Subject: Heat sealer for microplates

Hello,

We supply small genomics and compound-storage labs. They seal plates by hand with a flat iron, and wells leak. We need a benchtop microplate heat sealer with a drawer: the user loads a plate and a precut sheet, presses a button and gets the sealed plate back. We expect to sell 1,000 a year.

It must take ANSI/SLAS plates (127.76 × 85.48 mm footprint) from 14.35 to 40 mm high, and skirted 96-well PCR plates, which need support under the deck. Sheets are 125 × 80 mm and must stay straight. Sealing needs up to 170 °C and 400 to 700 N, whatever the plate's height. We want it hot within 6 minutes, and a standard plate done in 25 seconds including a 3 second seal.

Benches are crowded: at most 190 mm wide, 400 mm high and 380 mm deep closed, or 520 mm with the drawer out. One person carries it, so 14 kg at most. There is a 230 V socket with an ordinary IEC C13 lead, and no compressed air.

With the drawer out, a 12 mm test finger must not reach hot metal. A drawer that meets a hand must back off before it pushes with 40 N. The hot face needs wiping when film sticks to it, with the mains dead while it is exposed. Whatever holds the plate must lift out without tools and survive the autoclave; the rest is wiped with 70% ethanol. IEC 61010-1 applies.

We are aiming at a unit cost of about €1,100, tooling included over three years.

The maker is an ordinary instrument builder with machining, sheet-metal and assembly shops, and regular suppliers for castings, mouldings, printed parts, extrusions, springs, rubber, electronics and finishing.

Regards,
Purchasing

## Design

**What 25.7 mm of plate height does to the press**

The plates differ by 40 − 14.35 = 25.65 mm, yet the force has to stay between 400 and 700 N. A fixed-stroke cam would push that difference into its springs. They could have a rate of at most 300 / 25.65 = 11.7 N/mm, and would have to deflect 700 / 11.7 = 60 mm. That makes a tall head. An air cylinder is out, since the labs have no air.

So a motor screw brings the platen down until it meets the sheet, and short springs set the force. Four springs of 1.8 mm wire, 12 mm outside diameter and 7 active coils give about 14.1 N/mm each. Fitted at 28 mm from a free 35 mm, they start at 4 × 7 × 14.1 = 395 N. After another 1.7 mm they reach about 490 N, and an optical sensor stops the motor. The force no longer depends on where the plate's top is.

**A screw that holds with the motor off**

The screw is Tr10 × 2. Its lead angle is atan(2 / (π × 9)) = 4.0°, below the friction angle even at a coefficient of 0.1, so it holds the load. At a coefficient of 0.15 it takes about 510 N mm to make 500 N. Driven directly, a NEMA 17 stepper with 500 N mm of holding torque would stall. A 3 to 1 toothed belt brings the need to about 170 N mm, against the 300 N mm that the motor is rated for at 600 rpm.

At 600 rpm the head then moves 600 / 3 × 2 / 60 = 6.7 mm/s. A standard plate needs 42.4 mm, or 6.4 s each way.

**Closing the force in a loop**

A C-frame would leave the drawer's sides open, but its post stands at least half a plate, 43 mm, behind the press axis. At 700 N that is 30 N m tilting the platen. Instead, two folded steel side plates join an aluminium anvil under the drawer to an aluminium bridge above. The force runs round this loop and stays off the base and covers.

Eight 4 mm dowels carry it and set anvil and bridge parallel. The press axis lies nearer the front dowels, which take 250 × 33 / 51 = 162 N each, or 162 / (4 × 1.9) = 21 MPa on the sheet's holes. The bridge, 16 mm thick, sees 500 × 158 / 4 = 19,750 N mm at its bearing seat, about 10 MPa.

**Drawer**

The tray rides on two 12 mm ball guides. Their carriages sit on the anvil directly below the platen, so the pressing force passes straight through them. A second 2 mm lead screw would need 68 turns for the 136 mm stroke, over 2,000 rpm to finish in 2 s. A module 1 rack with a 20-tooth pinion moves 62.8 mm a turn, so a 66 rpm worm gear motor does it in 2 s. The worm holds the tray at rest.

The stroke comes from the control knob, which stands out above the opening. Fully open, the plate's rear edge is 2.8 mm in front of it, or 1.3 mm where the sensor trips, and the plate lifts straight up.

A trip bar across the top of the opening works two switches when a finger or a tall plate is caught. The motor's current limit covers the rest. At the rated 0.25 N m the pinion pushes 250 / 10 = 25 N.

**Keeping heat in the platen and fingers out**

The platen is 126 × 88 × 14 mm aluminium, PTFE coated so that film wipes off, and covers a centred sheet. It holds two 150 W cartridge heaters. About 0.4 kg of aluminium over 150 K needs 54 kJ, or 3 minutes at 300 W before losses. A 220 °C cut-out backs up the relay.

Steatite spacers, 12 mm of air, a stainless shield and 15 mm more air separate the platen from the springs. A fan draws air through the case.

A steel safety door rides behind the plate and fills the opening when the drawer is out. For wiping, a panel on the left uncovers a 100 × 56 mm opening just under the platen. Taking it off releases a two-pole switch that cuts the mains to everything but the inlet and the two wires that feed the switch. The platen stays hot for a while, so a label on the panel warns of it and tells the user to let it cool before undoing the screws.

**Holding plate and sheet**

An aluminium nest takes any standard base with 0.32 to 0.36 mm play a side. An adapter with 96 through holes carries a PCR plate by its deck. Both lift out by hand. Guides outside the nest would leave a 125 mm sheet (139 − 125) / 2 = 7 mm of play at each end and do nothing front to back, so the user would line it up by eye. Instead, eight posts are milled in one with the nest, two at each edge of the sheet. They stand just clear of the plate, 3 mm taller than one of 40 mm, and pass 9.5 mm under the trip bar. Notches in the platen and its shield let the front and rear posts through, 1 mm clear at the sides. When the drawer rests where its sensor trips, 1.5 mm short of its stop, the rear posts still clear the notches' rounded corners by 0.6 mm. The tray reaches 77.5 mm from the middle, and the side plates stand at 79 mm.

**Where the tooling money goes**

At 1,000 a year, the cost aim rules out large moulds for the whole case. Base, side plates, tray and covers are laser cut and folded; they ask for holes clear of the bends and clinch nuts for the screws. Only the curved bezel, the drawer's front and back and the trip bar are moulded in flame-retardant PC-ABS, with even walls, draft and cored bosses. The small keys, knob and acetal rack are moulded too, since they have sockets, flanges and teeth that would each need machining.

The bezel's flat cheeks and the window are cut with steel-rule dies. One extruded strip serves both top edges and holds the covers in slots. Anvil, bridge, crosshead, pressure plate, nest and adapter are milled, because they need flat faces and accurate holes that a casting would still have to be machined for.

Guides, motors, belt, pulleys, bearings, lead nut, bushes, heaters, sensors, relay, 24 V supply, fan and inlet are bought.

**Order of assembly**

1. Build the drawer on its anvil. Seat the right carriage against two pins and tighten the left rail last.
2. Build the platen, springs and crosshead as a head, hang it on the bridge, and fit stepper and belt.
3. Screw the right side plate to the base, slide in drawer and press, add the liner, and close with the left side plate.
4. Wire the frame, then fit drawer front, edge strips, bezel and rear panel and connect their leads. A long driver reaches the bezel screws from the rear.
5. Calibrate the force, fit the covers, and test earth bond and drawer reversal.

**Check against the brief**

- Width, height: met, 172 of 190 mm over the side door's screws and 362 of 400 mm.
- Depth: met, 338 of 380 mm closed over knob and mains switch, 464 of 520 mm open.
- Mass: the design's ceiling is 12 kg; to be weighed.
- Plates of 14.35 to 40 mm: met. A 40 mm plate clears the platen by 15 mm and the trip bar by 12.5 mm. Full squeeze is available down to 11.7 mm.
- PCR plates: met with the adapter. It bears on the deck, 14.3 mm up, and the skirt hangs 15.8 − 14.3 = 1.5 mm clear.
- Sheet kept straight: met within 3°. The posts leave the sheet 1.9 mm of play at each end and 3.3 mm in front and behind. Turned by 3° and pushed fully to one side, it still reaches 80 / cos 3° − 43.6 = 36.5 mm the other way, and the field of wells ends at 4 × 9 = 36 mm, or 36.4 mm with the plate's play in the nest.
- Force: about 490 N calculated; to be tested.
- 170 °C and 6 minutes: designed for 190 °C, with 3 minutes before losses; to be tested.
- 25 s cycle: 2 + 6.4 + 3 + 6.4 + 2 = 19.8 s before ramps; to be tested.
- Test finger: missed while the drawer is part of the way out, as the safety door closes the opening only at the end of the stroke. Gaps beside the door are 4 mm, and 8 mm at its lower lugs; to be tried with the probe. A shutter must keep the platen out of reach until the drawer is shut; how it clears a 40 mm plate, the sheet stops and the loose sheet, yet leaves no gap for the 12 mm finger over a low plate, has to be worked out.
- Drawer under 40 N: to be tested.
- Wiping with the mains dead: met at the platen, missed at the switch, whose own feed stays live about 50 mm behind the opening. A fixed insulating cover must enclose the switch's terminals. How their six wires leave it in the 51 mm before the relay, with no gap for a finger, has to be worked out and then tried with the probe. The platen is still hot if the panel comes off at once, so the user has to wait, as the label says.
- Lift-out and autoclave: lift-out met; autoclave to be tested, as nest and adapter are bare aluminium, which steam can stain.
- Wiping with 70% ethanol: to be tested on the mouldings, the window and the warning label, which must stay legible.
- 230 V, C13 lead, no compressed air: met, with a C14 inlet and electric drives.
- IEC 61010-1: missed as drawn, for want of the shutter and the cover over the switch's terminals; to be tested once they are in.
- €1,100: not costed. Folded covers, one strip for both edges and bought drives serve it; 15 harnesses and a nest milled from 50 mm plate work against it.

Two weak spots remain. After a power cut during a seal the screw keeps the plate clamped, and someone must unplug the machine, slide off the top cover and turn the large pulley by hand. A way to free it with the case shut has to be worked out. If the force sensor fails, the springs stop at 3 mm, about 565 N, and the motor then pushes on solid sleeves until it stalls, at about 500 × 300 / 170 = 880 N at 600 rpm, or 500 × 500 / 170 = 1,470 N when barely turning. Both exceed the 700 N allowed, so a second force sensor or a limit on the motor's torque must be added before release.

The model below still lacks the shutter, the terminal cover and the safeguard against excess force. All three hold up its release, the first two because they prevent burns and shock.

design.py (build123d, millimetres) builds the pieces and their assembly, and ends with product, the parts list, where each made piece names the folder of its shop programs. Its other words: bodies: what moves as one, the first standing still; joins: how the copies of a body hold; joints: a tree, each at 0 in the pose drawn; after: joints that move first; holds_by: the pair that keeps a setting, or hand, or load; loose: taken away before the rest moves; stops: copies that meet at the end of a range; couples: gears, screws, belts and cables; springs: their two ends; order: each copy with the way it comes from, and how far; show: about six seconds of the product at work; in_place: wound, tied or threaded where it sits; carries: the load of its use; yearly: how many are made in a year; spec: the ratings, loads, sizes and flows of such a product; lead: screwed in along its way; harnesses: wires and cables with their ends, holds and runs, cut to length. Part 1 of 3:

FILE: design.py
from functools import cache
from math import acos, cos, pi, radians, sin, tan

from build123d import *


# Case; y = 0 is the seam between bezel and covers
WIDTH, DEPTH, HEIGHT = 171, 260, 362
HALF = WIDTH / 2
CORNER_X, CORNER_Z, STRIP_X, STRIP_Z = 76, 351.5, 72, 347
COVER_X, COVER_TOP, COVER_LAP = 84.5, 360.7, 2.5
T_FRAME, T_PANEL, T_TOP, T_COVER, T_SHIELD, T_DOOR, T_MOTOR, T_BOARD = 1.9, 1.52, 1.21, 0.91, 0.61, 3.42, 2.66, 1.6  # stock thicknesses
BASE_Z, FRAME_X, BACK = 19, 79, 257.5
OUTER_X = FRAME_X + T_FRAME
FEET, FOOT_D = [(s * 60, y) for s in (1, -1) for y in (19, 238)], 23
COVER_SCREWS = [(s * 70, y) for s in (1, -1) for y in (50, 130, 210)]
BASE_SCREWS = [(y, 31) for y in (30, 130, 230)]
STRIP_SCREWS = [(y, 339) for y in (30, 130, 230)]
REAR_SCREW_X, REAR_SCREW_ZS, TOP_SCREWS = 71, (55, 175, 295), [(-45, 352), (45, 352)]
HATCH_AT, HATCH = (22, 136), (100, 56)  # lets a flat hand in under the whole platen, and ends short of its wires
DOOR_AT, DOOR_SIZE, DOOR_R, DOOR_SCREWS, DOOR_NOTCH_Y = (40, 136), (160, 70), 5, [(-34, 150), (90, 150)], 96
DOOR_GAP = (DOOR_SIZE[0] + 1, DOOR_SIZE[1] + 1, DOOR_R + 0.5)

# Bezel
FRONT, CROWN, WALL, DRAFT, CHIN_Z = -62, 700, 2.5, 0.6, 18
TILT, WINDOW_AT = 21.5, (0, -42.2, 290.5)
SLOPE = Plane(WINDOW_AT, x_dir=(1, 0, 0), z_dir=(0, -cos(radians(TILT)), sin(radians(TILT))))
CHIN = (HALF, -55, 75), (HALF, -11, 22), (28, -61, CHIN_Z)
CHEEK = [(0, 27.2), (-9, 27.5, 3), (-50.5, 77.5, 8), (-50.5, 253, 45), (-13.5, STRIP_Z - 0.3, 5), (0, STRIP_Z)]  # y, z and radius
CHEEK_X, T_CHEEK, LEDGE = 82.8, 2, 3
CHEEK_PADS = [(-10, 70), (-10, 210)]  # back the cheeks' rear edges
WINDOW_H, T_WINDOW, T_TAPE, VIEW, DISPLAY = 50, 1.5, 0.5, (118, 39), (128, 46, 8)
PANE, TAPE_VIEW = (WIDTH - 1, WINDOW_H - 0.8, 0.5), (VIEW[0] - 0.5, VIEW[1] - 1, 1)
RECESS = T_WINDOW + T_TAPE
OPENING_W, OPENING_Z, LINTEL_Z, BAR_W, BAR_TOP = 164, 95, 163.5, 152, 168.5
KNOB_Z, KNOB_D, KNOB_H, KNOB_Y, DISH_D, DISH_Y = 219.5, 41.5, 16, -58.5, 56, -57.5
BUTTON_X, BUTTON_D, BUTTON_Y = 60, 17.6, -61.3
LAMP_Z, LAMP, SCOOP_R, SCOOP_H = 177.5, (26, 2.4), 400, 5.5
BEZEL_SCREW_X, BEZEL_SCREW_ZS, BEZEL_HOLE = 70, (32, 322), 3.9
PANEL_Y, PANEL_Z, PANEL_SIZE, BOARD_HOLE = -44, 204, (148, 79), 3.2
PANEL_SCREWS = [(s * x, z) for s in (1, -1) for x, z in ((38, 234), (68, 184))]
PANEL_SPOTS = [(x, z - PANEL_Z) for x, z in PANEL_SCREWS]
TRIPS = [(50, 169), (-50, 169)]
KEYS = [(-BUTTON_X, KNOB_Z), (BUTTON_X, KNOB_Z), *TRIPS]
STEM_D, STEM_FOOT, STEM_TIP, KEY_TRAVEL = 3.5, 5, 9.5, 0.3  # 6 x 6 x 9.5 tact switch
KEY_PLAY, CLIP = 0.6, (6.6, 5.1, 7.5)  # between a key's flange and the wall that keeps it in; the knob's D-clip
LINER_Y, LINER_ZS, LINER_SCREWS = -35, (164.5, 215), [(-24, 175), (-24, 205)]

# Drawer; its pieces are drawn about the middle of the nest, on the tray's top
PLATE_Y, TRAY_Z, DRAWN_OUT = -114, 107, 130
PRESS_Y = PLATE_Y + DRAWN_OUT
STROKE = 136  # at its end a plate lifts straight up past the knob
TRAY_X, TRAY_FRONT, TRAY_WAIST, TRAY_REAR, TRAY_EDGE, TRAY_SLOT_YS = 77.5, -58, 62, 169, 10, (-25.5, 41)
LUG_X, LUG_AT, SAFETY_Y, SAFETY_H = 71, (72, 17), 81, 54.5
SAFETY_X, SAFETY_WING_Z = 75, 28  # leaves 4 to each side plate
DOOR_KNOB = (4, 6, 8, 0.8, 14, 5)  # diameter and length of thread, collar, head
FRONT_SIZE, FRONT_Y, FRONT_Z, FRONT_D, BACK_SIZE, BACK_D = (162.6, 66), -181, 129, 13, (155, 64), 9
FRONT_SCREWS, FRONT_HOLES = [(s * 45, z) for z in (-2, 22) for s in (1, -1)], (3.1, 3.4)  # the close hole centres the front
OPEN_KEY, OPEN_Z = (21, 6), 20
OPEN_BOARD, OPEN_BOARD_Y, OPEN_SCREW_XS = (46, 18), 2.5, (-18, 18)
CABLE_X, CABLE_Z, CABLE_WINDOW = 30, 102.3, (8, 5.5)  # passes a two-way plug
SBS, SBS_R, WELL_PITCH = (127.76, 85.48), 3.18, 9  # ANSI/SLAS 1 and 4
NEST, NEST_IN, NEST_T, NEST_RIM, NEST_LEAD, NUT_POCKET = (139, 97), (128.4, 86.2, 2.2), 4, 2.5, 0.8, (6.6, 2)  # SBS nest
POST_W, POST_TOP, POST_GAP, SIDE_POST_X, END_POST_Y = 4, 47, 0.2, 46.5, 35  # the nest's sheet stops, just outside its pocket; the rear ones pass between heater flanges and earth screw
ADAPTER_FOOT, DECK, WELL_HOLE, WELL_LEAD = 6.1, (110, 74, 15.8), 6.4, 0.5  # SBS flange
FINGER_X, FINGER_RECESS, FINGER_Z = 67, (20, 40, 6), 2.41
PCR_DECK, PCR_H = 14.3, 16
PCR_Z = NEST_T + ADAPTER_FOOT + DECK[2] - PCR_DECK  # the plate lies on its deck; skirt and wells hang free
RAIL_X, RAIL_L, RAIL_HOLES, SLIDE_H, BLOCK_HOLES, BLOCK_THREAD = 50, 220, range(-38, 163, 25), 13, 20, 3.5  # 12 mm miniature guide
RAIL_SCREW_YS, RAIL_W, BLOCK_W = [RAIL_HOLES[k] for k in (0, 3, 5, 8)], 12, 27
DATUM_PINS = [(RAIL_X - BLOCK_W / 2 - 2.5, y) for y in (15, -15)]  # the right carriage lies against them, and the rack against its rail
KEY_HOLE = (-RAIL_X, RAIL_SCREW_YS[-1] - DRAWN_OUT)  # the left rail is tightened last, through the anvil, as its carriage has aligned it
MODULE, TEETH, BACKLASH, PINION_X, PINION_Z = 1, 20, 0.25, -19, 91
PINION_HUB, PINION_FACE, PINION_BORE, PINION_SCREW_Z = (15, 5), 6.5, 6, 3.2
STOP_X, SENSOR_X, SENSOR_DY, SENSOR_HOLES = -1, 17, 21, 19
BEAM, OVERRUN = 7.5, 1.5  # a sensor's beam over its foot; how far ahead of a hard stop it trips
RACK_SCREW_X, RACK_SCREW_YS, RACK_T, RACK_PAD, RACK_H = 6.5, (-15, 35, 105, 145), 2, 1, 7
ANVIL = (2 * FRAME_X, 80, 10)
END_SCREW_YS, DOWEL_YS = (-7, 21), (-18, 33)  # in the ends of anvil and bridge; the dowels set them parallel and carry the press's load
DOWEL, DOWEL_X, DOWEL_SEAT, DOWEL_HOLE = (4, 12), 70, (3.98, 10), 4.03
ANVIL_Z = TRAY_Z - T_PANEL - SLIDE_H - ANVIL[2]
LEAD_HOLES, PASSAGE_D, PIN_HOLE, HEAD_SEAT = [(SENSOR_X, SENSOR_DY), (SENSOR_X, -SENSOR_DY)], 11.8, 4.98, (6.5, 3)
SPIGOT, SPIGOT_HOLE, HUB_RECESS = (12, 3), 12.03, (17, 2)  # the gearbox is centred by its spigot
TRAY_SCREWS = [*((s * RAIL_X, y) for s in (1, -1) for y in RAIL_SCREW_YS), *((RACK_SCREW_X, y) for y in RACK_SCREW_YS)]
NEST_NUTS = [p for p in TRAY_SCREWS if p[1] < SAFETY_Y]
GEARBOX_SCREWS = [(x, y) for x in (-9, 9) for y in (-9, 24)]
BLOCK_SCREWS = [(s * RAIL_X + i * BLOCK_HOLES / 2, j * BLOCK_HOLES / 2) for s in (1, -1) for i in (1, -1) for j in (1, -1)]
DRAWER_SENSOR_SCREWS = [(SENSOR_X + i * SENSOR_HOLES / 2, j * SENSOR_DY) for i in (1, -1) for j in (1, -1)]

# Press; its pieces are drawn about the lead screw's axis
PLATEN, PLATEN_Z, PRESS_STROKE, GIVE = (126, 88, 14), 166, 45, 3  # plates of 12 to 45 stand in the nest, PCR plates on the adapter
SQUEEZE = 1.7  # of the springs, from their preload of 400 N to the 500 N at which the force sensor trips
HEATER_X, HEATER, HEATER_EAR, EARTH_X, CUTOUT_Y, CUTOUT_EAR = 30, (8, 80), 9, -54, 30, 12
SPACERS, SPACER_H, AIR_GAP = [(i * 50, j * 22) for i in (1, -1) for j in (1, -1)], 12, 15  # air under and over the heat shield
BOLTS, SPRING_L, SPRING_FREE, SPRING_D, SPRING_WIRE, SPRING_COILS = [(i * 30, j * 20) for i in (1, -1) for j in (1, -1)], 28, 35, 12, 1.8, 7
HEAD_REAR, PRESSURE, CROSSHEAD, BRIDGE = 42, (120, 70, 10), (124, 56, 12), (2 * FRAME_X, 68, 16)
RODS, ROD_D, ROD_L, BUSH, BUSH_FLANGE = [(50, 0), (-50, 0)], 10, 85, (14, 30), (18, 2)
ROD_SEAT, LOOSE_SEAT = 10, 10.3  # the left rod is tightened where its bush has led it
SHIELD_Z = PLATEN_Z + PLATEN[2] + SPACER_H
PRESSURE_Z = SHIELD_Z + T_SHIELD + AIR_GAP
CROSSHEAD_Z = PRESSURE_Z + PRESSURE[2] + SPRING_L
BRIDGE_Z = CROSSHEAD_Z - BUSH_FLANGE[1] + BUSH[1]
BRIDGE_TOP = BRIDGE_Z + BRIDGE[2]
SCREW_D, LEAD, THREAD_DEPTH, ROOT_W, FLANKS = 10, 2, 1.25, 0.6, 30  # Tr10 x 2, ISO 2904; it runs in PFPE grease for 250 C
THREAD_L, RELIEF, COLLAR, JOURNAL, JOURNAL_FLAT = 67, (7.4, 3.5), (16, 3), (8, 47.5), (35, 42.5)
THREAD_TOP, FLAT = COLLAR[1] + RELIEF[1], 0.5
NUT, NUT_FLANGE, NUT_SCREWS = (16, 20), (30, 5), [(11.5, 0), (-11.5, 0)]
THRUST, THRUST_SEAT, BEARING, BEARING_SEAT, BEARING_SHOULDER = (19, 3.5), 19.5, (22, 7), 21.99, 14
ROD_PASSAGE, NUT_HOLE, BOLT_HOLE = 16, 16.5, 6.2
FLAG_X, FLAG_Y, FLAG_SCREW_XS, FORCE_X = 12, CROSSHEAD[1] / 2, (-6, 6), 47
HOME_SENSOR_SCREWS = [(FLAG_X, FLAG_Y + T_PANEL / 2 + j * SENSOR_HOLES / 2) for j in (1, -1)]
FORCE_SENSOR_XS = [FORCE_X + i * SENSOR_HOLES / 2 for i in (1, -1)]
MOTOR_Y, MOTOR_HOLES, MOTOR_THREAD, MOTOR_PLATE_SCREWS = 79, 31, 4.5, [(24, 31), (-24, 31)]  # NEMA 17, on a belt of 240
BIG_PULLEY, SMALL_PULLEY, PULLEY_W, PULLEY_HUB, SHIM = 37.7, 12.2, 12, 7, 5  # 60 and 20 teeth at 2 mm
PULLEY_Z, SET_SCREW_Z = BRIDGE_TOP + SHIM, PULLEY_W + PULLEY_HUB / 2
GROOVE, GROOVE_Z = (6, 0.75), THRUST[1] + BRIDGE[2] + SHIM + PULLEY_W + PULLEY_HUB  # for the DIN 6799 clip that the head hangs on

# Head bracket, as (x, z) from the pressure plate's underside
BRACKET_SCREW_XS, BRACKET_Z, BRACKET_STUD, BRACKET_TIE, BRACKET_CLIP = (5, 36), PRESSURE[2] / 2, (-53, 7), (33, 24), (-42, 46)
TERMINALS, TERMINALS_X, TERMINAL_PITCH = (34, 20, 12), -25, 11
TERMINAL_SCREW_XS = [TERMINALS_X + i * TERMINAL_PITCH / 2 for i in (1, -1)]

# Electrics, as (y, z) on the side plates and (x, z) on the rear panel
MAIN_AT, MAIN_SIZE, MAIN_HOLES, STANDOFF = (182, 245), (110, 100), (100, 90), 10
MAIN_SPOTS = [(i * MAIN_HOLES[0] / 2, j * MAIN_HOLES[1] / 2) for i in (1, -1) for j in (1, -1)]
MAIN_SCREWS = [(MAIN_AT[0] + y, MAIN_AT[1] + z) for y, z in MAIN_SPOTS]
SUPPLY_AT, SUPPLY_SIZE, SUPPLY_HOLES, RELAY_AT, RELAY_HOLES = (198, 262), (82, 99, 30), 55, (200, 138), 47.6
EARTH_STUDS, TRAY_STUD, REAR_STUD, BASE_STUD = [(236, 100), (100, 205), (55, 70)], (-CABLE_X, 125), (-45, 100), (-45, 200)  # the side plate's three have leads to rear panel, head and drawer
INTERLOCK_AT, INTERLOCK, INTERLOCK_HOLES = (112, DOOR_AT[1]), (16, 24, 22), 36
WALL_CLIP, CLIP_D, CLIP_EAR, CLIP_T = (128, 232), (8, 3.7), 11, 1.6
HEAD_TIE, MAINS_TIE, INLET_TIE, FLOOR_TIE_Y, TRAY_TIE_Y = (112, 205), (162, 188), (162, 172), 92, TRAY_REAR - 7  # slots in the sheets hold mains wires and all loops that flex
INLET_AT, INLET_CUT, INLET_HOLES, FAN_AT, FAN_HOLES = (0, 150), (28, 48), 40, (0, 290), 50
SUPPLY_SCREWS = [(SUPPLY_AT[0], SUPPLY_AT[1] + s * SUPPLY_HOLES / 2) for s in (1, -1)]
RELAY_STUDS = [(RELAY_AT[0] + s * RELAY_HOLES / 2, RELAY_AT[1]) for s in (1, -1)]
INTERLOCK_STUDS = [(INTERLOCK_AT[0], INTERLOCK_AT[1] + s * INTERLOCK_HOLES / 2) for s in (1, -1)]
INLET_SCREWS = [(INLET_AT[0] + s * INLET_HOLES / 2, INLET_AT[1]) for s in (1, -1)]
FAN_SCREWS = [(FAN_AT[0] + i * FAN_HOLES / 2, FAN_AT[1] + j * FAN_HOLES / 2) for i in (1, -1) for j in (1, -1)]
REAR_SCREWS = [(s * REAR_SCREW_X, z) for s in (1, -1) for z in REAR_SCREW_ZS]
PRESS_SCREWS, DOWELS = ([(PRESS_Y + y, z) for z in (ANVIL_Z + ANVIL[2] / 2, BRIDGE_Z + BRIDGE[2] / 2) for y in ys] for ys in (END_SCREW_YS, DOWEL_YS))
PLUGS = {  # reference, JST series and nets
    "supply": ("J1", "VH", ["+24V", "GND", "+5V", "SSR-"]),
    "motor": ("J2", "XH", ["M1", "M2"]),
    "out": ("J9", "PH", ["+5V", "GND", "OUT"]),
    "shut": ("J10", "PH", ["+5V", "GND", "SHUT"]),
    "key": ("J11", "PH", ["KEY", "GND"]),
    "head": ("J3", "PH", ["+5V", "GND", "FORCE", "PT+", "GND"]),
    "stepper": ("J4", "XH", ["1A", "1B", "2A", "2B"]),
    "home": ("J5", "PH", ["+5V", "GND", "HOME"]),
    "panel": ("J6", "PH", ["+5V", "GND", "SDA", "SCL", "MODE", "SEAL", "TRIP", "ENC_A", "ENC_B", "LAMP"]),
    "fan": ("J7", "XH", ["+24V", "GND"]),
    "display": ("J2", "PH", ["+5V", "GND", "SDA", "SCL"]),
}

PITCH, CLEAR = {3: 0.5, 4: 0.7, 5: 0.8}, {3: 3.4, 4: 4.5, 5: 5.5}
CLINCH_HOLE, WASHER, RING, NUT_H = {3: 4.2, 4: 5.4}, {3: 0.4, 4: 0.5}, 0.8, 3.2  # a clinch nut's hole; how thick a lock washer, a ring terminal and an M4 nut are
RIGHT, LEFT, REAR, FORE, UP, DOWN = (1, 0, 0), (-1, 0, 0), (0, 1, 0), (0, -1, 0), (0, 0, 1), (0, 0, -1)
ON, UNDER = (Align.CENTER, Align.CENTER, Align.MIN), (Align.CENTER, Align.CENTER, Align.MAX)
SIDES, CUT = (1, -1), Mode.SUBTRACT
TIES = {  # cable tie mounts, for low-voltage wires that lie still: place, the way they look, the way of the wires
    "front": ((FRAME_X, 22, 305), LEFT, REAR), "top": ((FRAME_X, 105, 305), LEFT, REAR), "low": ((FRAME_X, 150, 62), LEFT, REAR), "high": ((FRAME_X, 205, 130), LEFT, UP),
    **{f"tray {name}": ((CABLE_X, PLATE_Y + y, TRAY_Z - T_PANEL), DOWN, REAR) for name, y in (("front", -35), ("middle", 60))}}


def at(point, way=UP, x_dir=None):
    """A place whose z points along way."""
    return Location(Plane(point, x_dir=x_dir or (REAR if way[0] else RIGHT), z_dir=way))


def block(xs, ys, zs, mode=Mode.ADD):
    with Locations((sum(xs) / 2, sum(ys) / 2, sum(zs) / 2)):
        Box(*(abs(b - a) for a, b in (xs, ys, zs)), mode=mode)


def rounds(*steps, z=0, mode=Mode.ADD):
    """Cylinders of (diameter, length), one on the other from z upward."""
    for d, length in steps:
        with Locations((0, 0, z)):
            Cylinder(d / 2, length, align=ON, mode=mode)
        z += length


def holes(points, way, d, depth, point=False):
    """Holes in a face that looks along way; with point they end in the drill's cone."""
    with Locations(*(at(p, way) for p in points)):
        Cylinder(d / 2, depth, align=UNDER, mode=CUT)
        if point:
            with Locations((0, 0, -depth)):
                Cone(0, d / 2, 0.3 * d, align=UNDER, mode=CUT)


def blind_taps(points, way, d, depth):
    holes(points, way, d - PITCH[d], depth + 3 * PITCH[d], point=True)
    holes(points, way, d, depth)


def frame_ends(high):
    """Tapped holes and dowel seats in both ends of a plate that spans the frame."""
    for s in SIDES:
        blind_taps([(s * FRAME_X, y, high / 2) for y in END_SCREW_YS], (s, 0, 0), 4, 10)
        holes([(s * FRAME_X, y, high / 2) for y in DOWEL_YS], (s, 0, 0), *DOWEL_SEAT, point=True)


def tie_slots(points, way, along, t):
    """Pairs of slots for cable ties, in a face that looks along way."""
    with Locations(*(at(p, way, along) for p in points)), GridLocations(0, 6, 1, 2):
        Box(5, 2, t, align=UNDER, mode=CUT)


def door_gap():
    with Locations(DOOR_AT):
        RectangleRounded(*DOOR_GAP, mode=CUT)


def post_notches():
    """Let the nest's front and rear posts past, even if the drawer halts where its sensor trips."""
    with GridLocations(2 * SIDE_POST_X, NEST_IN[1] + 2 * POST_GAP + 1, 2, 2):
        RectangleRounded(POST_W + 2, 6, 2, mode=CUT)


def flange(corner, out, up, length, height, t, r=None):
    """A square bend and its leg; corner is the middle of the outer edge, as if it were sharp."""
    r = r or t
    with BuildSketch(Plane(corner, x_dir=out, z_dir=Vector(out).cross(Vector(up)))) as section:
        with BuildLine():
            Polyline((-t, r + t), (-t, height), (0, height), (0, r + t))
            CenterArc((-r - t, r + t), r + t, 0, -90)
            Line((-r - t, 0), (-r - t, t))
            CenterArc((-r - t, r + t), r, -90, 90)
        make_face()
    extrude(section.sketch, length / 2, both=True)


def bosses(points, d, pilot, inside):
    """Cored screw bosses that run forward from points to the wall of the room inside."""
    with BuildPart() as posts:
        with Locations(*(at(p, FORE) for p in points)):
            Cone(d / 2, d / 2 + 0.4, 40, align=ON)
            Cone(pilot / 2, pilot / 2 - 0.36, 40, align=ON, mode=CUT)
        add(inside, mode=Mode.INTERSECT)
    add(posts.part)


def crown(apex, wall=0):
    """All that lies behind the curved front, or behind its wall."""
    return Solid.make_cylinder(CROWN - wall, 4 * HEIGHT, Plane((0, apex + CROWN, -2 * HEIGHT)))


# ---- Bezel and controls

@cache
def bezel_body(wall=0):
    right = [(HALF, CHIN_Z), (HALF, CORNER_Z), (CORNER_X, HEIGHT)]
    a, b, c = map(Vector, CHIN)
    facet = Plane(a, z_dir=(c - a).cross(b - a))
    facets = [facet, Plane((-a.X, a.Y, a.Z), z_dir=(-facet.z_dir.X, facet.z_dir.Y, facet.z_dir.Z))]
    with BuildPart() as body:
        with BuildSketch(Plane.XZ):
            Polygon(*right, *((-x, z) for x, z in right[::-1]), align=None)
            offset(amount=-wall, kind=Kind.INTERSECTION)
            fillet(vertices(), 4 - wall)
        extrude(amount=5 - FRONT, taper=DRAFT)
        add(crown(FRONT, wall), mode=Mode.INTERSECT)
        for plane in (SLOPE, *facets):
            split(bisect_by=plane.offset(-wall), keep=Keep.BOTTOM)
        creases = body.edges().filter_by(GeomType.ELLIPSE).filter_by(lambda e: e.length > 50 and e.center().Z > CHIN_Z + 5 and abs(e.center().X) < CORNER_X)
        fillet(creases.sort_by(Axis.Z)[-1], 50 - wall)
        fillet(creases.sort_by(Axis.Z)[:-1], 12 - wall)
        if not wall:
            walls = body.faces().filter_by(lambda f: abs(f.normal_at().Y) < 0.1)
            fillet([e for e in walls.edges() if sum(e in f.edges() for f in walls) == 1 and e.center().Y < -1], 1.5)
    return body.part


@cache
def cheek_outline():
    with BuildSketch(Plane.YZ) as outline:
        Polygon(*(corner[:2] for corner in CHEEK[::-1]), align=None)
        for y, z, radius in CHEEK[1:-1]:
            fillet(outline.vertices().sort_by_distance((y, z))[0], radius)
    return outline.sketch


def dish(wall=0):
    """The hollow round the knob."""
    return Solid.make_cone(KNOB_D / 2 + 1.5 + wall / 2, DISH_D / 2 + wall * 1.5, DISH_Y - FRONT + wall, Plane(at((0, DISH_Y + wall, KNOB_Z), FORE)))


def make_bezel():
    band = WINDOW_H * cos(radians(TILT))
    with BuildPart() as ledges:  # behind the cheeks
        with BuildSketch(Plane.XZ.offset(-FRONT)):
            for z0, z1 in ((32, OPENING_Z - 2), (BAR_TOP, STRIP_Z - 5)):
                with Locations(*((s * CHEEK_X, (z0 + z1) / 2) for s in SIDES)):
                    Rectangle(3.6, z1 - z0)
        extrude(amount=FRONT, taper=DRAFT)
        add(bezel_body(1), mode=Mode.INTERSECT)
        extrude(cheek_outline().moved(Pos(0, LEDGE, 0)), WIDTH, both=True, mode=CUT)
    with BuildPart() as pad:  # keeps the wall under the window
        with BuildSketch(SLOPE.offset(-WALL - RECESS)):
            Rectangle(WIDTH, WINDOW_H + 6)
        extrude(amount=RECESS + 1, dir=FORE)
        add(bezel_body(1), mode=Mode.INTERSECT)
    with BuildPart() as bezel:
        add(bezel_body())
        add(bezel_body(WALL), mode=CUT)
        extrude(cheek_outline(), WIDTH, both=True, mode=CUT)
        add(ledges.part)
        for s in SIDES:
            extrude(cheek_outline().moved(Pos(s * CHEEK_X, 0, 0)), 5, dir=(s, 0, 0), mode=CUT)
        add(pad.part)
        add(dish(WALL) & crown(FRONT, 1) & bezel_body(1))
        add(dish(), mode=CUT)
        bosses([(s * BEZEL_SCREW_X, 0, z) for s in SIDES for z in BEZEL_SCREW_ZS], 7, 2.8, bezel_body(WALL))
        bosses([(x, PANEL_Y, z) for x, z in PANEL_SCREWS], 6, 2.35, bezel_body(WALL))
        with BuildSketch(SLOPE.offset(-RECESS)):
            Rectangle(WIDTH + 2, WINDOW_H + 0.4)
        extrude(amount=5, dir=FORE, mode=CUT)
        with BuildSketch(Plane.XZ.offset(20)):
            with Locations((0, WINDOW_AT[2] - 1)):
                RectangleRounded(VIEW[0], VIEW[1] * band / WINDOW_H, 1)
        extrude(amount=40, taper=-DRAFT, mode=CUT)
        with BuildSketch(Plane.XZ.offset(50)):
            with Locations((0, (OPENING_Z + LINTEL_Z) / 2)):
                RectangleRounded(OPENING_W, LINTEL_Z - OPENING_Z, 3)
            with Locations((0, LINTEL_Z)):
                Rectangle(BAR_W, 2 * (BAR_TOP - LINTEL_Z))
            with Locations((0, LAMP_Z)):
                Rectangle(LAMP[0] + 0.2, LAMP[1] + 0.2)
            with Locations((0, KNOB_Z)):
                Circle(4.5)
            with Locations(*KEYS[:2]):
                Circle(BUTTON_D / 2 + 0.4)
        extrude(amount=15, mode=CUT)
        with Locations(*(at((x, FRONT + 3.2, z), FORE) for x, z in KEYS[:2])):
            Cone(BUTTON_D / 2 + 0.4, BUTTON_D / 2 + 1.9, 3, align=ON, mode=CUT)
        with Locations((0, FRONT + 1 - SCOOP_R, LAMP_Z)):
            Cylinder(SCOOP_R, SCOOP_H, rotation=(0, 0, -90), mode=CUT)
    return bezel.part


def make_cheek():
    with BuildPart() as cheek:
        extrude(cheek_outline(), T_CHEEK, dir=RIGHT)
    return cheek.part


def make_notched_cheek():  # round the side door
    with BuildPart() as cheek:
        with BuildSketch(Plane.YZ):
            add(Plane.YZ.to_local_coords(cheek_outline()))
            door_gap()
        extrude(amount=T_CHEEK)
    return cheek.part


def make_window():
    with BuildPart() as window:
        with BuildSketch():
            RectangleRounded(*PANE)
        extrude(amount=T_WINDOW)
    return window.part


def make_window_tape():
    with BuildPart() as tape:
        with BuildSketch():
            RectangleRounded(*PANE)
            RectangleRounded(*TAPE_VIEW, mode=CUT)
        extrude(amount=T_TAPE)
    return tape.part


def d_shape(d, across):
    """The section of a shaft with a flat toward +x."""
    Circle(d / 2)
    with Locations((across, 0)):
        Rectangle(d, d, mode=CUT)


def make_knob():
    with BuildPart() as knob:
        Cone(KNOB_D / 2, KNOB_D / 2 - 0.5, KNOB_H, align=ON)
        fillet(knob.edges().sort_by(Axis.Z)[-1], 1.2)
        Cone(KNOB_D / 2 - 2, KNOB_D / 2 - 2.4, KNOB_H - 2, align=ON, mode=CUT)
        Cone(4.9, 5.1, KNOB_H - 2, align=ON)
        with BuildSketch():  # for the clip that grips the 6 mm D-shaft
            d_shape(CLIP[0] - 0.08, CLIP[1] - 0.08)
        extrude(amount=CLIP[2], mode=CUT)
        Cone(1.4, 1.25, KNOB_H - 2, align=ON, mode=CUT)
    return knob.part


def socket(length, d=6.4):
    """A hub from z = 0 that is pushed on a switch's stem."""
    Cone(d / 2 - 0.15, d / 2, length, align=ON)
    rounds((STEM_D - 0.07, STEM_TIP - STEM_FOOT), mode=CUT)


def make_button():
    top, skirt = PANEL_Y - STEM_FOOT - BUTTON_Y, 6.5 + KEY_PLAY
    with BuildPart() as button:
        with Locations((0, 0, top - skirt)):
            Cone(BUTTON_D / 2 + 0.1, BUTTON_D / 2, skirt, align=ON)
            fillet(button.edges().sort_by(Axis.Z)[-1], 0.8)
            Cylinder(BUTTON_D / 2 + 1.5, 1.2, align=ON)  # keeps it behind the bezel
            Cone(BUTTON_D / 2 - 1.4, BUTTON_D / 2 - 1.5, skirt - 1.8, align=ON, mode=CUT)
        socket(top - 1.8)
        Cone(1.4, 1.25, top - 1.8, align=ON, mode=CUT)
    return button.part


def make_open_button():
    top, cap = FRONT_D + OPEN_BOARD_Y - STEM_FOOT + 0.3, WALL + 0.4 + KEY_PLAY
    rim = top - cap - 1.2
    with BuildPart() as button:
        with BuildSketch(Plane.XY.offset(rim)):  # keeps it behind the drawer's front
            RectangleRounded(OPEN_KEY[0] + 3, OPEN_KEY[1] + 3, 1.5)
        extrude(amount=1.2)
        with BuildSketch(Plane.XY.offset(top - cap)):
            RectangleRounded(*OPEN_KEY, 0.8)
        extrude(amount=cap, taper=1)
        socket(rim + 0.4)
        with BuildSketch(Plane.XY.offset(rim)):
            with GridLocations(13, 0, 2, 1):
                RectangleRounded(5, 3, 0.5)
        extrude(amount=top - rim - 1.6, taper=1, mode=CUT)
        Cone(1.4, 1.3, top - 1.6, align=ON, mode=CUT)
    return button.part


def behind_bar():
    """The room behind the trip bar's face; above the bar it stays clear of the bezel's wall."""
    with BuildPart() as room:
        add(crown(FRONT, WALL))
        block((-WIDTH, WIDTH), (FRONT, 0), (BAR_TOP - 0.4, HEIGHT), CUT)
        add(crown(FRONT, WALL + KEY_PLAY))
    return room.part


def make_trip_bar():
    foot = PANEL_Y - STEM_FOOT
    with BuildPart() as bar:
        block((-BAR_W / 2 + 0.4, BAR_W / 2 - 0.4), (FRONT - 1, foot), (LINTEL_Z, BAR_TOP - 0.4))
        add(crown(FRONT), mode=Mode.INTERSECT)
        add(crown(FRONT, WALL), mode=CUT)
        with BuildPart() as back:  # a rib, and two hubs that reach up behind the bezel and keep the bar in
            with BuildSketch(Plane.XZ.offset(-FRONT)):
                with Locations((0, LINTEL_Z + 1.3)):
                    Rectangle(BAR_W - 0.8, 2.6)
            extrude(amount=FRONT - foot, taper=DRAFT)
            with Locations(*(at((x, foot, z), FORE) for x, z in TRIPS)):
                socket(12, 7)
                Cone(1.4, 1.3, 7, align=ON, mode=CUT)
            add(behind_bar(), mode=Mode.INTERSECT)
    return bar.part


def make_indicator():
    """A light guide from the board's lamp to the slot."""
    with BuildPart() as guide:
        with BuildSketch():
            Polygon((LAMP[0] / 2 + 4, FRONT), (LAMP[0] / 2 + 4, FRONT + 5), (3, PANEL_Y - 2), (-3, PANEL_Y - 2), (-LAMP[0] / 2 - 4, FRONT + 5), (-LAMP[0] / 2 - 4, FRONT), align=None)
        extrude(amount=LAMP[1] / 2, both=True)
        add(crown(FRONT, WALL), mode=Mode.INTERSECT)
        block((-LAMP[0] / 2, LAMP[0] / 2), (FRONT + 0.6, FRONT + 4), (-LAMP[1] / 2, LAMP[1] / 2))
    return guide.part


def make_board(size, spots):
    with BuildPart() as board:
        with BuildSketch():
            Rectangle(*size)
            with Locations(*spots):
                Circle(BOARD_HOLE / 2, mode=CUT)
        extrude(amount=T_BOARD)
    return board.part


def make_panel_board():
    with BuildPart() as board:
        add(make_board(PANEL_SIZE, PANEL_SPOTS))
        with BuildSketch():  # for the encoder's lugs
            with Locations((0, KNOB_Z - PANEL_Z)), GridLocations(0, 11.2, 1, 2):
                SlotOverall(2.8, 1.5)
        extrude(amount=T_BOARD, mode=CUT)
    return board.part


def make_main_board():
    return make_board(MAIN_SIZE, MAIN_SPOTS)


def make_drawer_board():
    return make_board(OPEN_BOARD, [(x, 0) for x in OPEN_SCREW_XS])


# ---- Frame and covers

def make_base():
    with BuildPart() as base:
        edge = FRAME_X - 2 * T_FRAME
        block((-edge, edge), (2 * T_FRAME, BACK), (0, T_FRAME))
        flange((0, 0, 0), FORE, UP, 2 * edge - 2, 22, T_FRAME)
        holes([(s * BEZEL_SCREW_X, 0, BEZEL_SCREW_ZS[0] - BASE_Z) for s in SIDES], FORE, BEZEL_HOLE, T_FRAME)
        for s in SIDES:
            flange((s * FRAME_X, DEPTH / 2, 0), (s, 0, 0), UP, DEPTH - 24, 20, T_FRAME)
            holes([(s * FRAME_X, y, z - BASE_Z) for y, z in BASE_SCREWS], (s, 0, 0), CLINCH_HOLE[4], T_FRAME)
        holes([(x, y, 0) for x, y in COVER_SCREWS], DOWN, CLINCH_HOLE[3], T_FRAME)
        holes([(x, y, 0) for x, y in FEET], DOWN, CLINCH_HOLE[4], T_FRAME)
        holes([(*BASE_STUD, 0)], DOWN, 4, T_FRAME)
        tie_slots([(s * CABLE_X, FLOOR_TIE_Y, 0) for s in SIDES], DOWN, REAR, T_FRAME)
        with BuildSketch():  # air inlet
            with Locations((0, 55)), GridLocations(0, 9, 1, 7):
                SlotOverall(70, 4)
        extrude(amount=T_FRAME, mode=CUT)
    return base.part


def make_side_plate(s):  # s is 1 on the right and -1 on the left
    t, out = T_FRAME, (s, 0, 0)
    face = lambda spots: [(s * t, y, z) for y, z in spots]
    with BuildPart() as plate:
        with BuildSketch(Plane.YZ):
            Polygon((2 * t, BASE_Z + 2), (BACK - 2 * t, BASE_Z + 2), (BACK - 2 * t, STRIP_Z - 2), (2 * t, STRIP_Z - 2), (2 * t, 305), (-41, 250), (-41, 80), (2 * t, 40), align=None)
            with Locations((-41, FRONT_Z + 1)):  # lines the opening
                RectangleRounded(18, LINTEL_Z - OPENING_Z + 3, 2)
            if s < 0:
                with Locations(HATCH_AT):
                    RectangleRounded(*HATCH, DOOR_R, mode=CUT)
        extrude(amount=t, dir=out)
        flange((s * t, 0, BEZEL_SCREW_ZS[1]), FORE, (-s, 0, 0), 18, 18, t)
        flange((s * t, BACK, REAR_SCREW_ZS[1]), REAR, (-s, 0, 0), 260, 17, t)  # ends under the bezel screws, which a long driver reaches from the rear
        holes([(s * (BEZEL_SCREW_X - FRAME_X), 0, BEZEL_SCREW_ZS[1])], FORE, BEZEL_HOLE, t)
        holes([(s * (REAR_SCREW_X - FRAME_X), BACK, z) for z in REAR_SCREW_ZS], REAR, CLINCH_HOLE[3], t)
        holes(face(BASE_SCREWS + PRESS_SCREWS), out, CLEAR[4], t)
        holes(face(DOWELS), out, DOWEL_HOLE, t)
        holes(face(STRIP_SCREWS + LINER_SCREWS), out, CLEAR[3], t)
        if s > 0:
            holes(face(MAIN_SCREWS), out, CLINCH_HOLE[3], t)
            tie_slots(face([HEAD_TIE]), out, UP, t)
        else:
            holes(face(SUPPLY_SCREWS), out, CLEAR[3], t)
            holes(face(DOOR_SCREWS), out, CLINCH_HOLE[3], t)
            holes(face([*RELAY_STUDS, *EARTH_STUDS, *INTERLOCK_STUDS, (WALL_CLIP[0] + CLIP_EAR, WALL_CLIP[1])]), out, 4, t)
            holes(face([INTERLOCK_AT]), out, 6, t)
            tie_slots(face([MAINS_TIE, INLET_TIE]), out, REAR, t)
    return plate.part


def make_liner():  # screens the panel board from the platen
    t, high = T_PANEL, LINER_ZS[1] - LINER_ZS[0]
    with BuildPart() as liner:
        block((2 * t - FRAME_X, FRAME_X - 2 * t), (0, t), LINER_ZS)
        for s in SIDES:
            flange((s * FRAME_X, 0, sum(LINER_ZS) / 2), (s, 0, 0), REAR, high, 17, t)
            holes([(s * FRAME_X, y - LINER_Y, z) for y, z in LINER_SCREWS], (s, 0, 0), CLINCH_HOLE[3], t)
    return liner.part


def make_rear_panel():
    edge = COVER_X - T_COVER - 0.3
    right = [(edge - 6, BASE_Z), (edge, BASE_Z + 6), (edge, STRIP_Z - 0.5), (FRAME_X + 0.5, STRIP_Z - 0.5), (FRAME_X + 0.5, 332.5), (CORNER_X - 0.5, 332.5), (CORNER_X - 0.5, HEIGHT - 4.5)]
    with BuildPart() as panel:
        with BuildSketch(Plane.XZ):
            Polygon(*right, *((-x, z) for x, z in right[::-1]), align=None)
            with Locations(INLET_AT):
                RectangleRounded(*INLET_CUT, 1, mode=CUT)
            for row in range(-3, 4):
                with Locations((FAN_AT[0], FAN_AT[1] + 7 * row)):
                    SlotOverall(56 - 2 * row * row, 4, mode=CUT)
        extrude(amount=T_PANEL, dir=REAR)
        holes([(x, 0, z) for x, z in REAR_SCREWS + FAN_SCREWS], FORE, CLEAR[3], T_PANEL)
        holes([(x, 0, z) for x, z in TOP_SCREWS + INLET_SCREWS], FORE, CLINCH_HOLE[3], T_PANEL)
        holes([(REAR_STUD[0], 0, REAR_STUD[1])], FORE, 4, T_PANEL)
    return panel.part


def make_side_cover(s):
    t, r, bottom = T_COVER, 3, BASE_Z - T_COVER
    with BuildPart() as cover:
        with BuildSketch(Plane.YZ):
            with Locations((0.3, bottom + r + t)):
                Rectangle(DEPTH - 0.3, STRIP_Z + COVER_LAP - bottom - r - t, align=Align.MIN)
            if s < 0:
                door_gap()
        extrude(amount=-s * t)
        flange((0, DEPTH / 2 + 0.15, bottom), DOWN, (-s, 0, 0), DEPTH - 0.3, 19.5, t, r)
        holes([(x - s * COVER_X, y, bottom) for x, y in COVER_SCREWS if x * s > 0], DOWN, CLEAR[3], t)
        holes([(x - s * COVER_X, y, bottom) for x, y in FEET if x * s > 0], DOWN, FOOT_D + 2, t)
    return cover.part


def make_side_door():  # for cleaning the platen; the interlock's plunger throws it off, and a notch takes a finger
    with BuildPart() as door:
        with BuildSketch(Plane.YZ):
            with Locations(DOOR_AT):
                RectangleRounded(*DOOR_SIZE, DOOR_R)
            with Locations((DOOR_NOTCH_Y, DOOR_AT[1] - DOOR_SIZE[1] / 2)):
                Circle(10, mode=CUT)
        extrude(amount=-T_DOOR)
        holes([(0, y, z) for y, z in DOOR_SCREWS], RIGHT, CLEAR[3], T_DOOR)
    return door.part


def make_top_cover():
    t, rear = T_TOP, BACK + T_PANEL + T_TOP
    with BuildPart() as cover:
        block((-STRIP_X - COVER_LAP, STRIP_X + COVER_LAP), (0.3, rear - 2 * t), (-t, 0))
        flange((0, rear, 0), REAR, DOWN, 2 * STRIP_X - 4, 15, t)
        holes([(x, rear, z - COVER_TOP) for x, z in TOP_SCREWS], REAR, CLEAR[3], t)
    return cover.part


def strip_section():
    """The right edge strip: a slot for each cover and a leg for the side plate."""
    side, top, slot, lip = COVER_X + 0.1, COVER_TOP - T_TOP, T_COVER + 0.45, COVER_TOP + 0.4
    return [(STRIP_X, HEIGHT), (CORNER_X, HEIGHT), (HALF, CORNER_Z), (HALF, STRIP_Z), (side, STRIP_Z), (side, STRIP_Z + 3), (side - slot, STRIP_Z + 3), (side - slot, STRIP_Z),
            (side - slot - 1.2, STRIP_Z), (side - slot - 1.2, CORNER_Z), (FRAME_X, CORNER_Z + 3.5), (FRAME_X, 333), (CORNER_X, 333), (CORNER_X, top - 1.5), (STRIP_X - 1, top - 1.5),
            (STRIP_X - 1, top), (STRIP_X + 3, top), (STRIP_X + 3, lip), (STRIP_X, lip)]


def make_edge_strip():
    with BuildPart() as strip:
        with BuildSketch(Plane.XZ):
            Polygon(*((x - FRAME_X, z - HEIGHT) for x, z in strip_section()[::-1]), align=None)
        extrude(amount=DEPTH / 2, both=True)
        holes([(0, y - DEPTH / 2, z - HEIGHT) for y, z in STRIP_SCREWS], RIGHT, 3, FRAME_X - CORNER_X)
    return strip.part


# ---- Drawer

@cache
def front_body(wall=0):
    with BuildPart() as body:
        with BuildSketch(Plane.XZ):
            RectangleRounded(FRONT_SIZE[0] - 2.6 * wall, FRONT_SIZE[1] - 2 * wall, max(3 - wall, 1))
        extrude(amount=FRONT_D + 1, taper=1)
        add(crown(-FRONT_D, wall), mode=Mode.INTERSECT)
        if not wall:
            fillet(body.faces().sort_by(Axis.Y)[0].edges(), 0.8)
    return body.part


def make_drawer_front():
    with BuildPart() as front:
        add(front_body())
        add(front_body(WALL), mode=CUT)
        bosses([(x, BACK_D - 2, z) for x, z in FRONT_SCREWS], 5.8, 2.35, crown(-FRONT_D, WALL))
        bosses([(x, OPEN_BOARD_Y, OPEN_Z) for x in OPEN_SCREW_XS], 5.8, 2.35, crown(-FRONT_D, WALL))
        with BuildSketch(Plane.XZ.offset(FRONT_D + 1)):
            with Locations((0, OPEN_Z)):
                RectangleRounded(OPEN_KEY[0] + 1, OPEN_KEY[1] + 1, 1.2)
        extrude(amount=-5, mode=CUT)
    return front.part


def make_drawer_back():
    with BuildPart() as back:
        for wall, mode in ((0, Mode.ADD), (2, CUT)):
            with BuildSketch(Plane.XZ):
                RectangleRounded(BACK_SIZE[0] - 2 * wall, BACK_SIZE[1] - 2 * wall, 3 - wall)
            extrude(amount=wall - BACK_D, taper=1, mode=mode)
        holes([(x, BACK_D, z) for x, z in FRONT_SCREWS], REAR, CLEAR[3], 2)
        with BuildSketch(Plane.XZ.offset(-BACK_D)):
            with Locations((CABLE_X, CABLE_Z - FRONT_Z)):
                RectangleRounded(*CABLE_WINDOW, 1)
        extrude(amount=2, mode=CUT)
    return back.part


def make_tray():
    t = T_PANEL
    wide, narrow, front = TRAY_X - 2 * t, LUG_X - 2 * t, TRAY_FRONT + 2 * t
    with BuildPart() as tray:
        block((-wide, wide), (front, TRAY_WAIST), (-t, 0))
        block((-narrow, narrow), (TRAY_WAIST, TRAY_REAR), (-t, 0))
        flange((0, TRAY_FRONT, -t), FORE, UP, 140, 28, t)
        for (x, z), d in zip(FRONT_SCREWS, FRONT_HOLES):
            holes([(x, TRAY_FRONT, z + FRONT_Z - TRAY_Z)], FORE, d, t)
        for s in SIDES:
            flange((s * TRAY_X, (front + TRAY_WAIST) / 2, 0), (s, 0, 0), DOWN, TRAY_WAIST - front, TRAY_EDGE, t)
            flange((s * LUG_X, LUG_AT[0], -t), (s, 0, 0), UP, 13, LUG_AT[1] + 8, t)
            holes([(s * LUG_X, *LUG_AT)], (s, 0, 0), CLINCH_HOLE[4], t)
        holes([(x, y, 0) for x, y in TRAY_SCREWS], UP, CLINCH_HOLE[3], t)
        holes([(*TRAY_STUD, 0)], UP, 4, t)
        tie_slots([(s * CABLE_X, TRAY_TIE_Y, 0) for s in SIDES], UP, REAR, t)
        with BuildSketch(Plane.YZ):
            with Locations(*((y, -6) for y in TRAY_SLOT_YS)):
                SlotOverall(16, 2)
        extrude(amount=TRAY_X, both=True, mode=CUT)
    return tray.part


def make_safety_door():  # shuts off the platen while the drawer is out
    t, ear = T_PANEL, LUG_X - T_PANEL
    with BuildPart() as door:
        block((2 * t - ear, ear - 2 * t), (0, t), (0, SAFETY_WING_Z))
        block((-SAFETY_X, SAFETY_X), (0, t), (SAFETY_WING_Z, SAFETY_H))
        fillet(door.edges().filter_by(Axis.Y).filter_by(lambda e: abs(e.center().X) > ear), 2)
        for s in SIDES:
            flange((s * ear, t, LUG_AT[1] - 2), (s, 0, 0), FORE, 22, 18, t)
            holes([(s * ear, LUG_AT[0] - SAFETY_Y, LUG_AT[1])], (s, 0, 0), CLEAR[4], t)
    return door.part


def make_door_knob():
    d, length, collar, neck, head, high = DOOR_KNOB
    with BuildPart() as screw:
        rounds((d, length), (collar, neck), (head, high), z=-length)
        rims = screw.edges().filter_by(GeomType.CIRCLE).sort_by(Axis.Z)
        chamfer([rims[0], rims[-1]], 0.4)
    return screw.part


def make_nest():  # a closed pan for spills; it sits over the tray's nuts and lifts off for washing
    with BuildPart() as nest:
        with BuildSketch():
            RectangleRounded(*NEST, 3)
        extrude(amount=NEST_T + NEST_RIM)
        with BuildSketch(Plane.XY.offset(NEST_T)):
            RectangleRounded(*NEST_IN)
        extrude(amount=NEST_RIM, mode=CUT)
        chamfer(nest.faces().sort_by(Axis.Z)[-1].inner_wires()[0].edges(), NEST_LEAD)
        for s in SIDES:  # posts that keep the sheet straight
            for k in SIDES:
                block((k * SIDE_POST_X - POST_W / 2, k * SIDE_POST_X + POST_W / 2), (s * (NEST_IN[1] / 2 + POST_GAP), s * NEST[1] / 2), (NEST_T, POST_TOP))
                block((s * (NEST_IN[0] / 2 + POST_GAP), s * NEST[0] / 2), (k * END_POST_Y - POST_W / 2, k * END_POST_Y + POST_W / 2), (NEST_T, POST_TOP))
        chamfer(nest.faces().group_by(Axis.Z)[-1].edges(), 1)
        holes([(x, y, 0) for x, y in NEST_NUTS], DOWN, *NUT_POCKET)
    return nest.part


def wells():
    return [(WELL_PITCH * (i - 5.5), WELL_PITCH * (j - 3.5)) for j in range(8) for i in range(12)]


def make_adapter():
    with BuildPart() as adapter:
        with BuildSketch():
            RectangleRounded(*SBS, SBS_R)
        extrude(amount=ADAPTER_FOOT)
        with BuildSketch(Plane.XY.offset(FINGER_Z)):
            with GridLocations(2 * FINGER_X, 0, 2, 1):
                RectangleRounded(*FINGER_RECESS)
        extrude(amount=ADAPTER_FOOT, mode=CUT)
        with BuildSketch(Plane.XY.offset(ADAPTER_FOOT)):  # carries the PCR plate inside its skirt
            RectangleRounded(*DECK[:2], SBS_R)
        extrude(amount=DECK[2])
        with Locations(*((x, y, ADAPTER_FOOT + DECK[2]) for x, y in wells())):  # through, so that no well stands on its tip
            CounterSinkHole(WELL_HOLE / 2, WELL_HOLE / 2 + WELL_LEAD, counter_sink_angle=90)
    return adapter.part


def make_rack():  # with the drawer's stops and sensor flags
    line, step, lean = PINION_X + MODULE * TEETH / 2, pi * MODULE, tan(radians(20))
    root, tip, half = line + 1.25 * MODULE, line - MODULE, step / 4 - BACKLASH / 4
    with BuildPart() as rack:
        block((tip - 0.5, SENSOR_X + 3), (-SENSOR_DY - 7, STROKE + SENSOR_DY + 7), (-RACK_T, 0))
        for y in (RACK_SCREW_YS[0], RACK_SCREW_YS[-1]):  # arms that lie against the right rail, and so set the mesh
            block((SENSOR_X, RAIL_X - RAIL_W / 2), (y - 5, y + 5), (-RACK_T, 0))
        with BuildSketch(Plane.XY.offset(-RACK_T)):
            with Locations(*((0, DRAWN_OUT + (k + 0.5) * step) for k in range(-45, 5))):
                Polygon((root + 0.5, -half - (root + 0.5 - line) * lean), (root + 0.5, half + (root + 0.5 - line) * lean), (tip, half - MODULE * lean), (tip, MODULE * lean - half), align=None)
            with Locations((root + 0.5, STROKE / 2 - 1)):
                Rectangle(1, STROKE + 23)
        extrude(amount=-RACK_H)
        with BuildSketch(Plane.XY.offset(-RACK_T)):
            with Locations((root + 1.7, STROKE / 2 - 1)):
                Rectangle(2.2, STROKE + 24)
            with Locations((STOP_X - 1.5, -4.5), (STOP_X - 1.5, STROKE + 4.5)):
                Rectangle(7, 4)
            with Locations((SENSOR_X, STROKE / 2)), GridLocations(0, STROKE + 2 * (SENSOR_DY - OVERRUN) + 6, 1, 2):
                Rectangle(1.6, 6)
        extrude(amount=-RACK_H, taper=DRAFT)
        with Locations(*((RACK_SCREW_X, y, -RACK_T) for y in RACK_SCREW_YS)):
            Cylinder(3.6, RACK_PAD, align=UNDER)
        with BuildSketch():  # one hole places it; slots let the acetal grow
            for y in RACK_SCREW_YS:
                with Locations((RACK_SCREW_X, y)):
                    Circle(CLEAR[3] / 2) if y == RACK_SCREW_YS[1] else SlotCenterToCenter(1, CLEAR[3], rotation=90)
        extrude(amount=-RACK_T - RACK_PAD, mode=CUT)
    return rack.part


def make_pinion():
    pitch = MODULE * TEETH / 2
    base, involute = pitch * cos(radians(20)), lambda a: tan(a) - a
    half = lambda r: (pi * MODULE / 4 - BACKLASH / 4) / pitch + involute(radians(20)) - involute(acos(min(base / r, 1)))
    flank = lambda r, s: (r * cos(half(r)), s * r * sin(half(r)))
    with BuildSketch() as tooth:
        with BuildLine():
            for s in SIDES:
                ThreePointArc(flank(base, s), flank(pitch + 0.2, s), flank(pitch + MODULE, s))
            Line(flank(pitch + MODULE, 1), flank(pitch + MODULE, -1))
            Polyline(flank(base, 1), flank(pitch - 2, 1), flank(pitch - 2, -1), flank(base, -1))
        make_face()
    with BuildPart() as pinion:
        rounds(PINION_HUB)
        with BuildSketch(Plane.XY.offset(PINION_HUB[1])):
            Circle(pitch - 1.25 * MODULE)
            with PolarLocations(0, TEETH):
                add(tooth.sketch)
        extrude(amount=PINION_FACE)
        rounds((PINION_BORE, PINION_HUB[1] + PINION_FACE), mode=CUT)
        holes([(PINION_HUB[0] / 2, 0, PINION_SCREW_Z)], RIGHT, 3, PINION_HUB[0] / 2)
    return pinion.part


def make_anvil():
    top = lambda spots: [(x, y, ANVIL[2]) for x, y in spots]
    with BuildPart() as anvil:
        Box(*ANVIL, align=ON)
        holes(top([*BLOCK_SCREWS, *((PINION_X + x, y) for x, y in GEARBOX_SCREWS)]), UP, CLEAR[3], ANVIL[2])
        holes(top(DRAWER_SENSOR_SCREWS), UP, 3, ANVIL[2])
        holes([(x, y, 0) for x, y in BLOCK_SCREWS], DOWN, *HEAD_SEAT)
        holes(top(LEAD_HOLES), UP, PASSAGE_D, ANVIL[2])
        holes(top([KEY_HOLE]), UP, HEAD_SEAT[0], ANVIL[2])
        holes(top([(PINION_X, 0)]), UP, SPIGOT_HOLE, ANVIL[2])
        holes(top([(PINION_X, 0)]), UP, *HUB_RECESS)
        holes(top([(STOP_X, 0), *DATUM_PINS]), UP, PIN_HOLE, ANVIL[2])
        frame_ends(ANVIL[2])
    return anvil.part


# ---- Press

def make_platen():
    rear, top = PLATEN[1] / 2, PLATEN[2]
    with BuildPart() as platen:
        with BuildSketch():
            RectangleRounded(*PLATEN[:2], 3)
            post_notches()
        extrude(amount=top)
        blind_taps([(x, y, top) for x, y in SPACERS], UP, 4, 9)
        blind_taps([(s * CUTOUT_EAR, CUTOUT_Y, top) for s in SIDES], UP, 3, 7)
        holes([(s * HEATER_X, rear, top / 2) for s in SIDES], REAR, HEATER[0], HEATER[1] + 2, point=True)
        blind_taps([(s * (HEATER_X + HEATER_EAR), rear, top / 2) for s in SIDES], REAR, 3, 7)
        blind_taps([(0, rear, top / 2), (EARTH_X, rear, top / 2)], REAR, 4, 12)
    return platen.part

def make_heat_shield():
    with BuildPart() as shield:
        with BuildSketch():
            RectangleRounded(PLATEN[0], 2 * HEAD_REAR, 3)
            post_notches()
            with Locations(*SPACERS):
                Circle(CLEAR[4] / 2, mode=CUT)
        extrude(amount=T_SHIELD)
    return shield.part


def make_head_bracket():
    """It carries the head's terminals, earth stud, clip and tie; its bent end is the force sensor's flag."""
    t, left, clip_top = T_PANEL, -PRESSURE[0] / 2, BRACKET_CLIP[1] + 7
    right, flag_top = FORCE_X - 1.5 * t, CROSSHEAD_Z + CROSSHEAD[2] / 2 - SQUEEZE - PRESSURE_Z
    face = lambda spots: [(x, t, z) for x, z in spots]
    with BuildPart() as bracket:
        with BuildSketch(Plane.XZ):
            Polygon((left, 0), (right, 0), (right, flag_top), (24, flag_top), (24, 15), (-34, 15), (-34, clip_top), (left, clip_top), align=None)
            fillet(vertices().filter_by_position(Axis.X, left, right - 1), 3)
        extrude(amount=-t)
        flange((FORCE_X + t / 2, t, flag_top - 6), RIGHT, FORE, 12, 11, t)
        holes(face((x, BRACKET_Z) for x in (*BRACKET_SCREW_XS, *TERMINAL_SCREW_XS)), REAR, CLEAR[3], t)
        holes(face([BRACKET_STUD, (BRACKET_CLIP[0] - CLIP_EAR, BRACKET_CLIP[1])]), REAR, 4, t)
        tie_slots(face([BRACKET_TIE]), REAR, UP, t)
    return bracket.part


def make_pressure_plate():
    wide, deep, high = PRESSURE
    top = lambda spots: [(x, y, high) for x, y in spots]
    with BuildPart() as plate:
        block((-wide / 2, wide / 2), (HEAD_REAR - deep, HEAD_REAR), (0, high))
        holes(top(SPACERS), UP, CLEAR[4], high)
        holes(top(BOLTS), UP, 5, high)
        holes(top([(0, 0), *RODS]), UP, ROD_PASSAGE, high)
        blind_taps([(x, HEAD_REAR, BRACKET_Z) for x in (*BRACKET_SCREW_XS, *TERMINAL_SCREW_XS)], REAR, 3, 8)
    return plate.part


def make_spring():
    with BuildPart() as spring:
        rounds((SPRING_D, SPRING_L))
        rounds((SPRING_D - 2 * SPRING_WIRE, SPRING_L), mode=CUT)
    return spring.part


def make_crosshead():
    high = CROSSHEAD[2]
    top = lambda spots: [(x, y, high) for x, y in spots]
    with BuildPart() as crosshead:
        Box(*CROSSHEAD, align=ON)
        holes(top([(0, 0)]), UP, NUT_HOLE, high)
        holes(top(RODS), UP, BUSH[0], high)
        holes(top(BOLTS), UP, BOLT_HOLE, high)
        holes(top(NUT_SCREWS), UP, 3, high)
        blind_taps([(x, FLAG_Y, high / 2) for x in (*(FLAG_X + x for x in FLAG_SCREW_XS), *FORCE_SENSOR_XS)], REAR, 3, 7)
    return crosshead.part
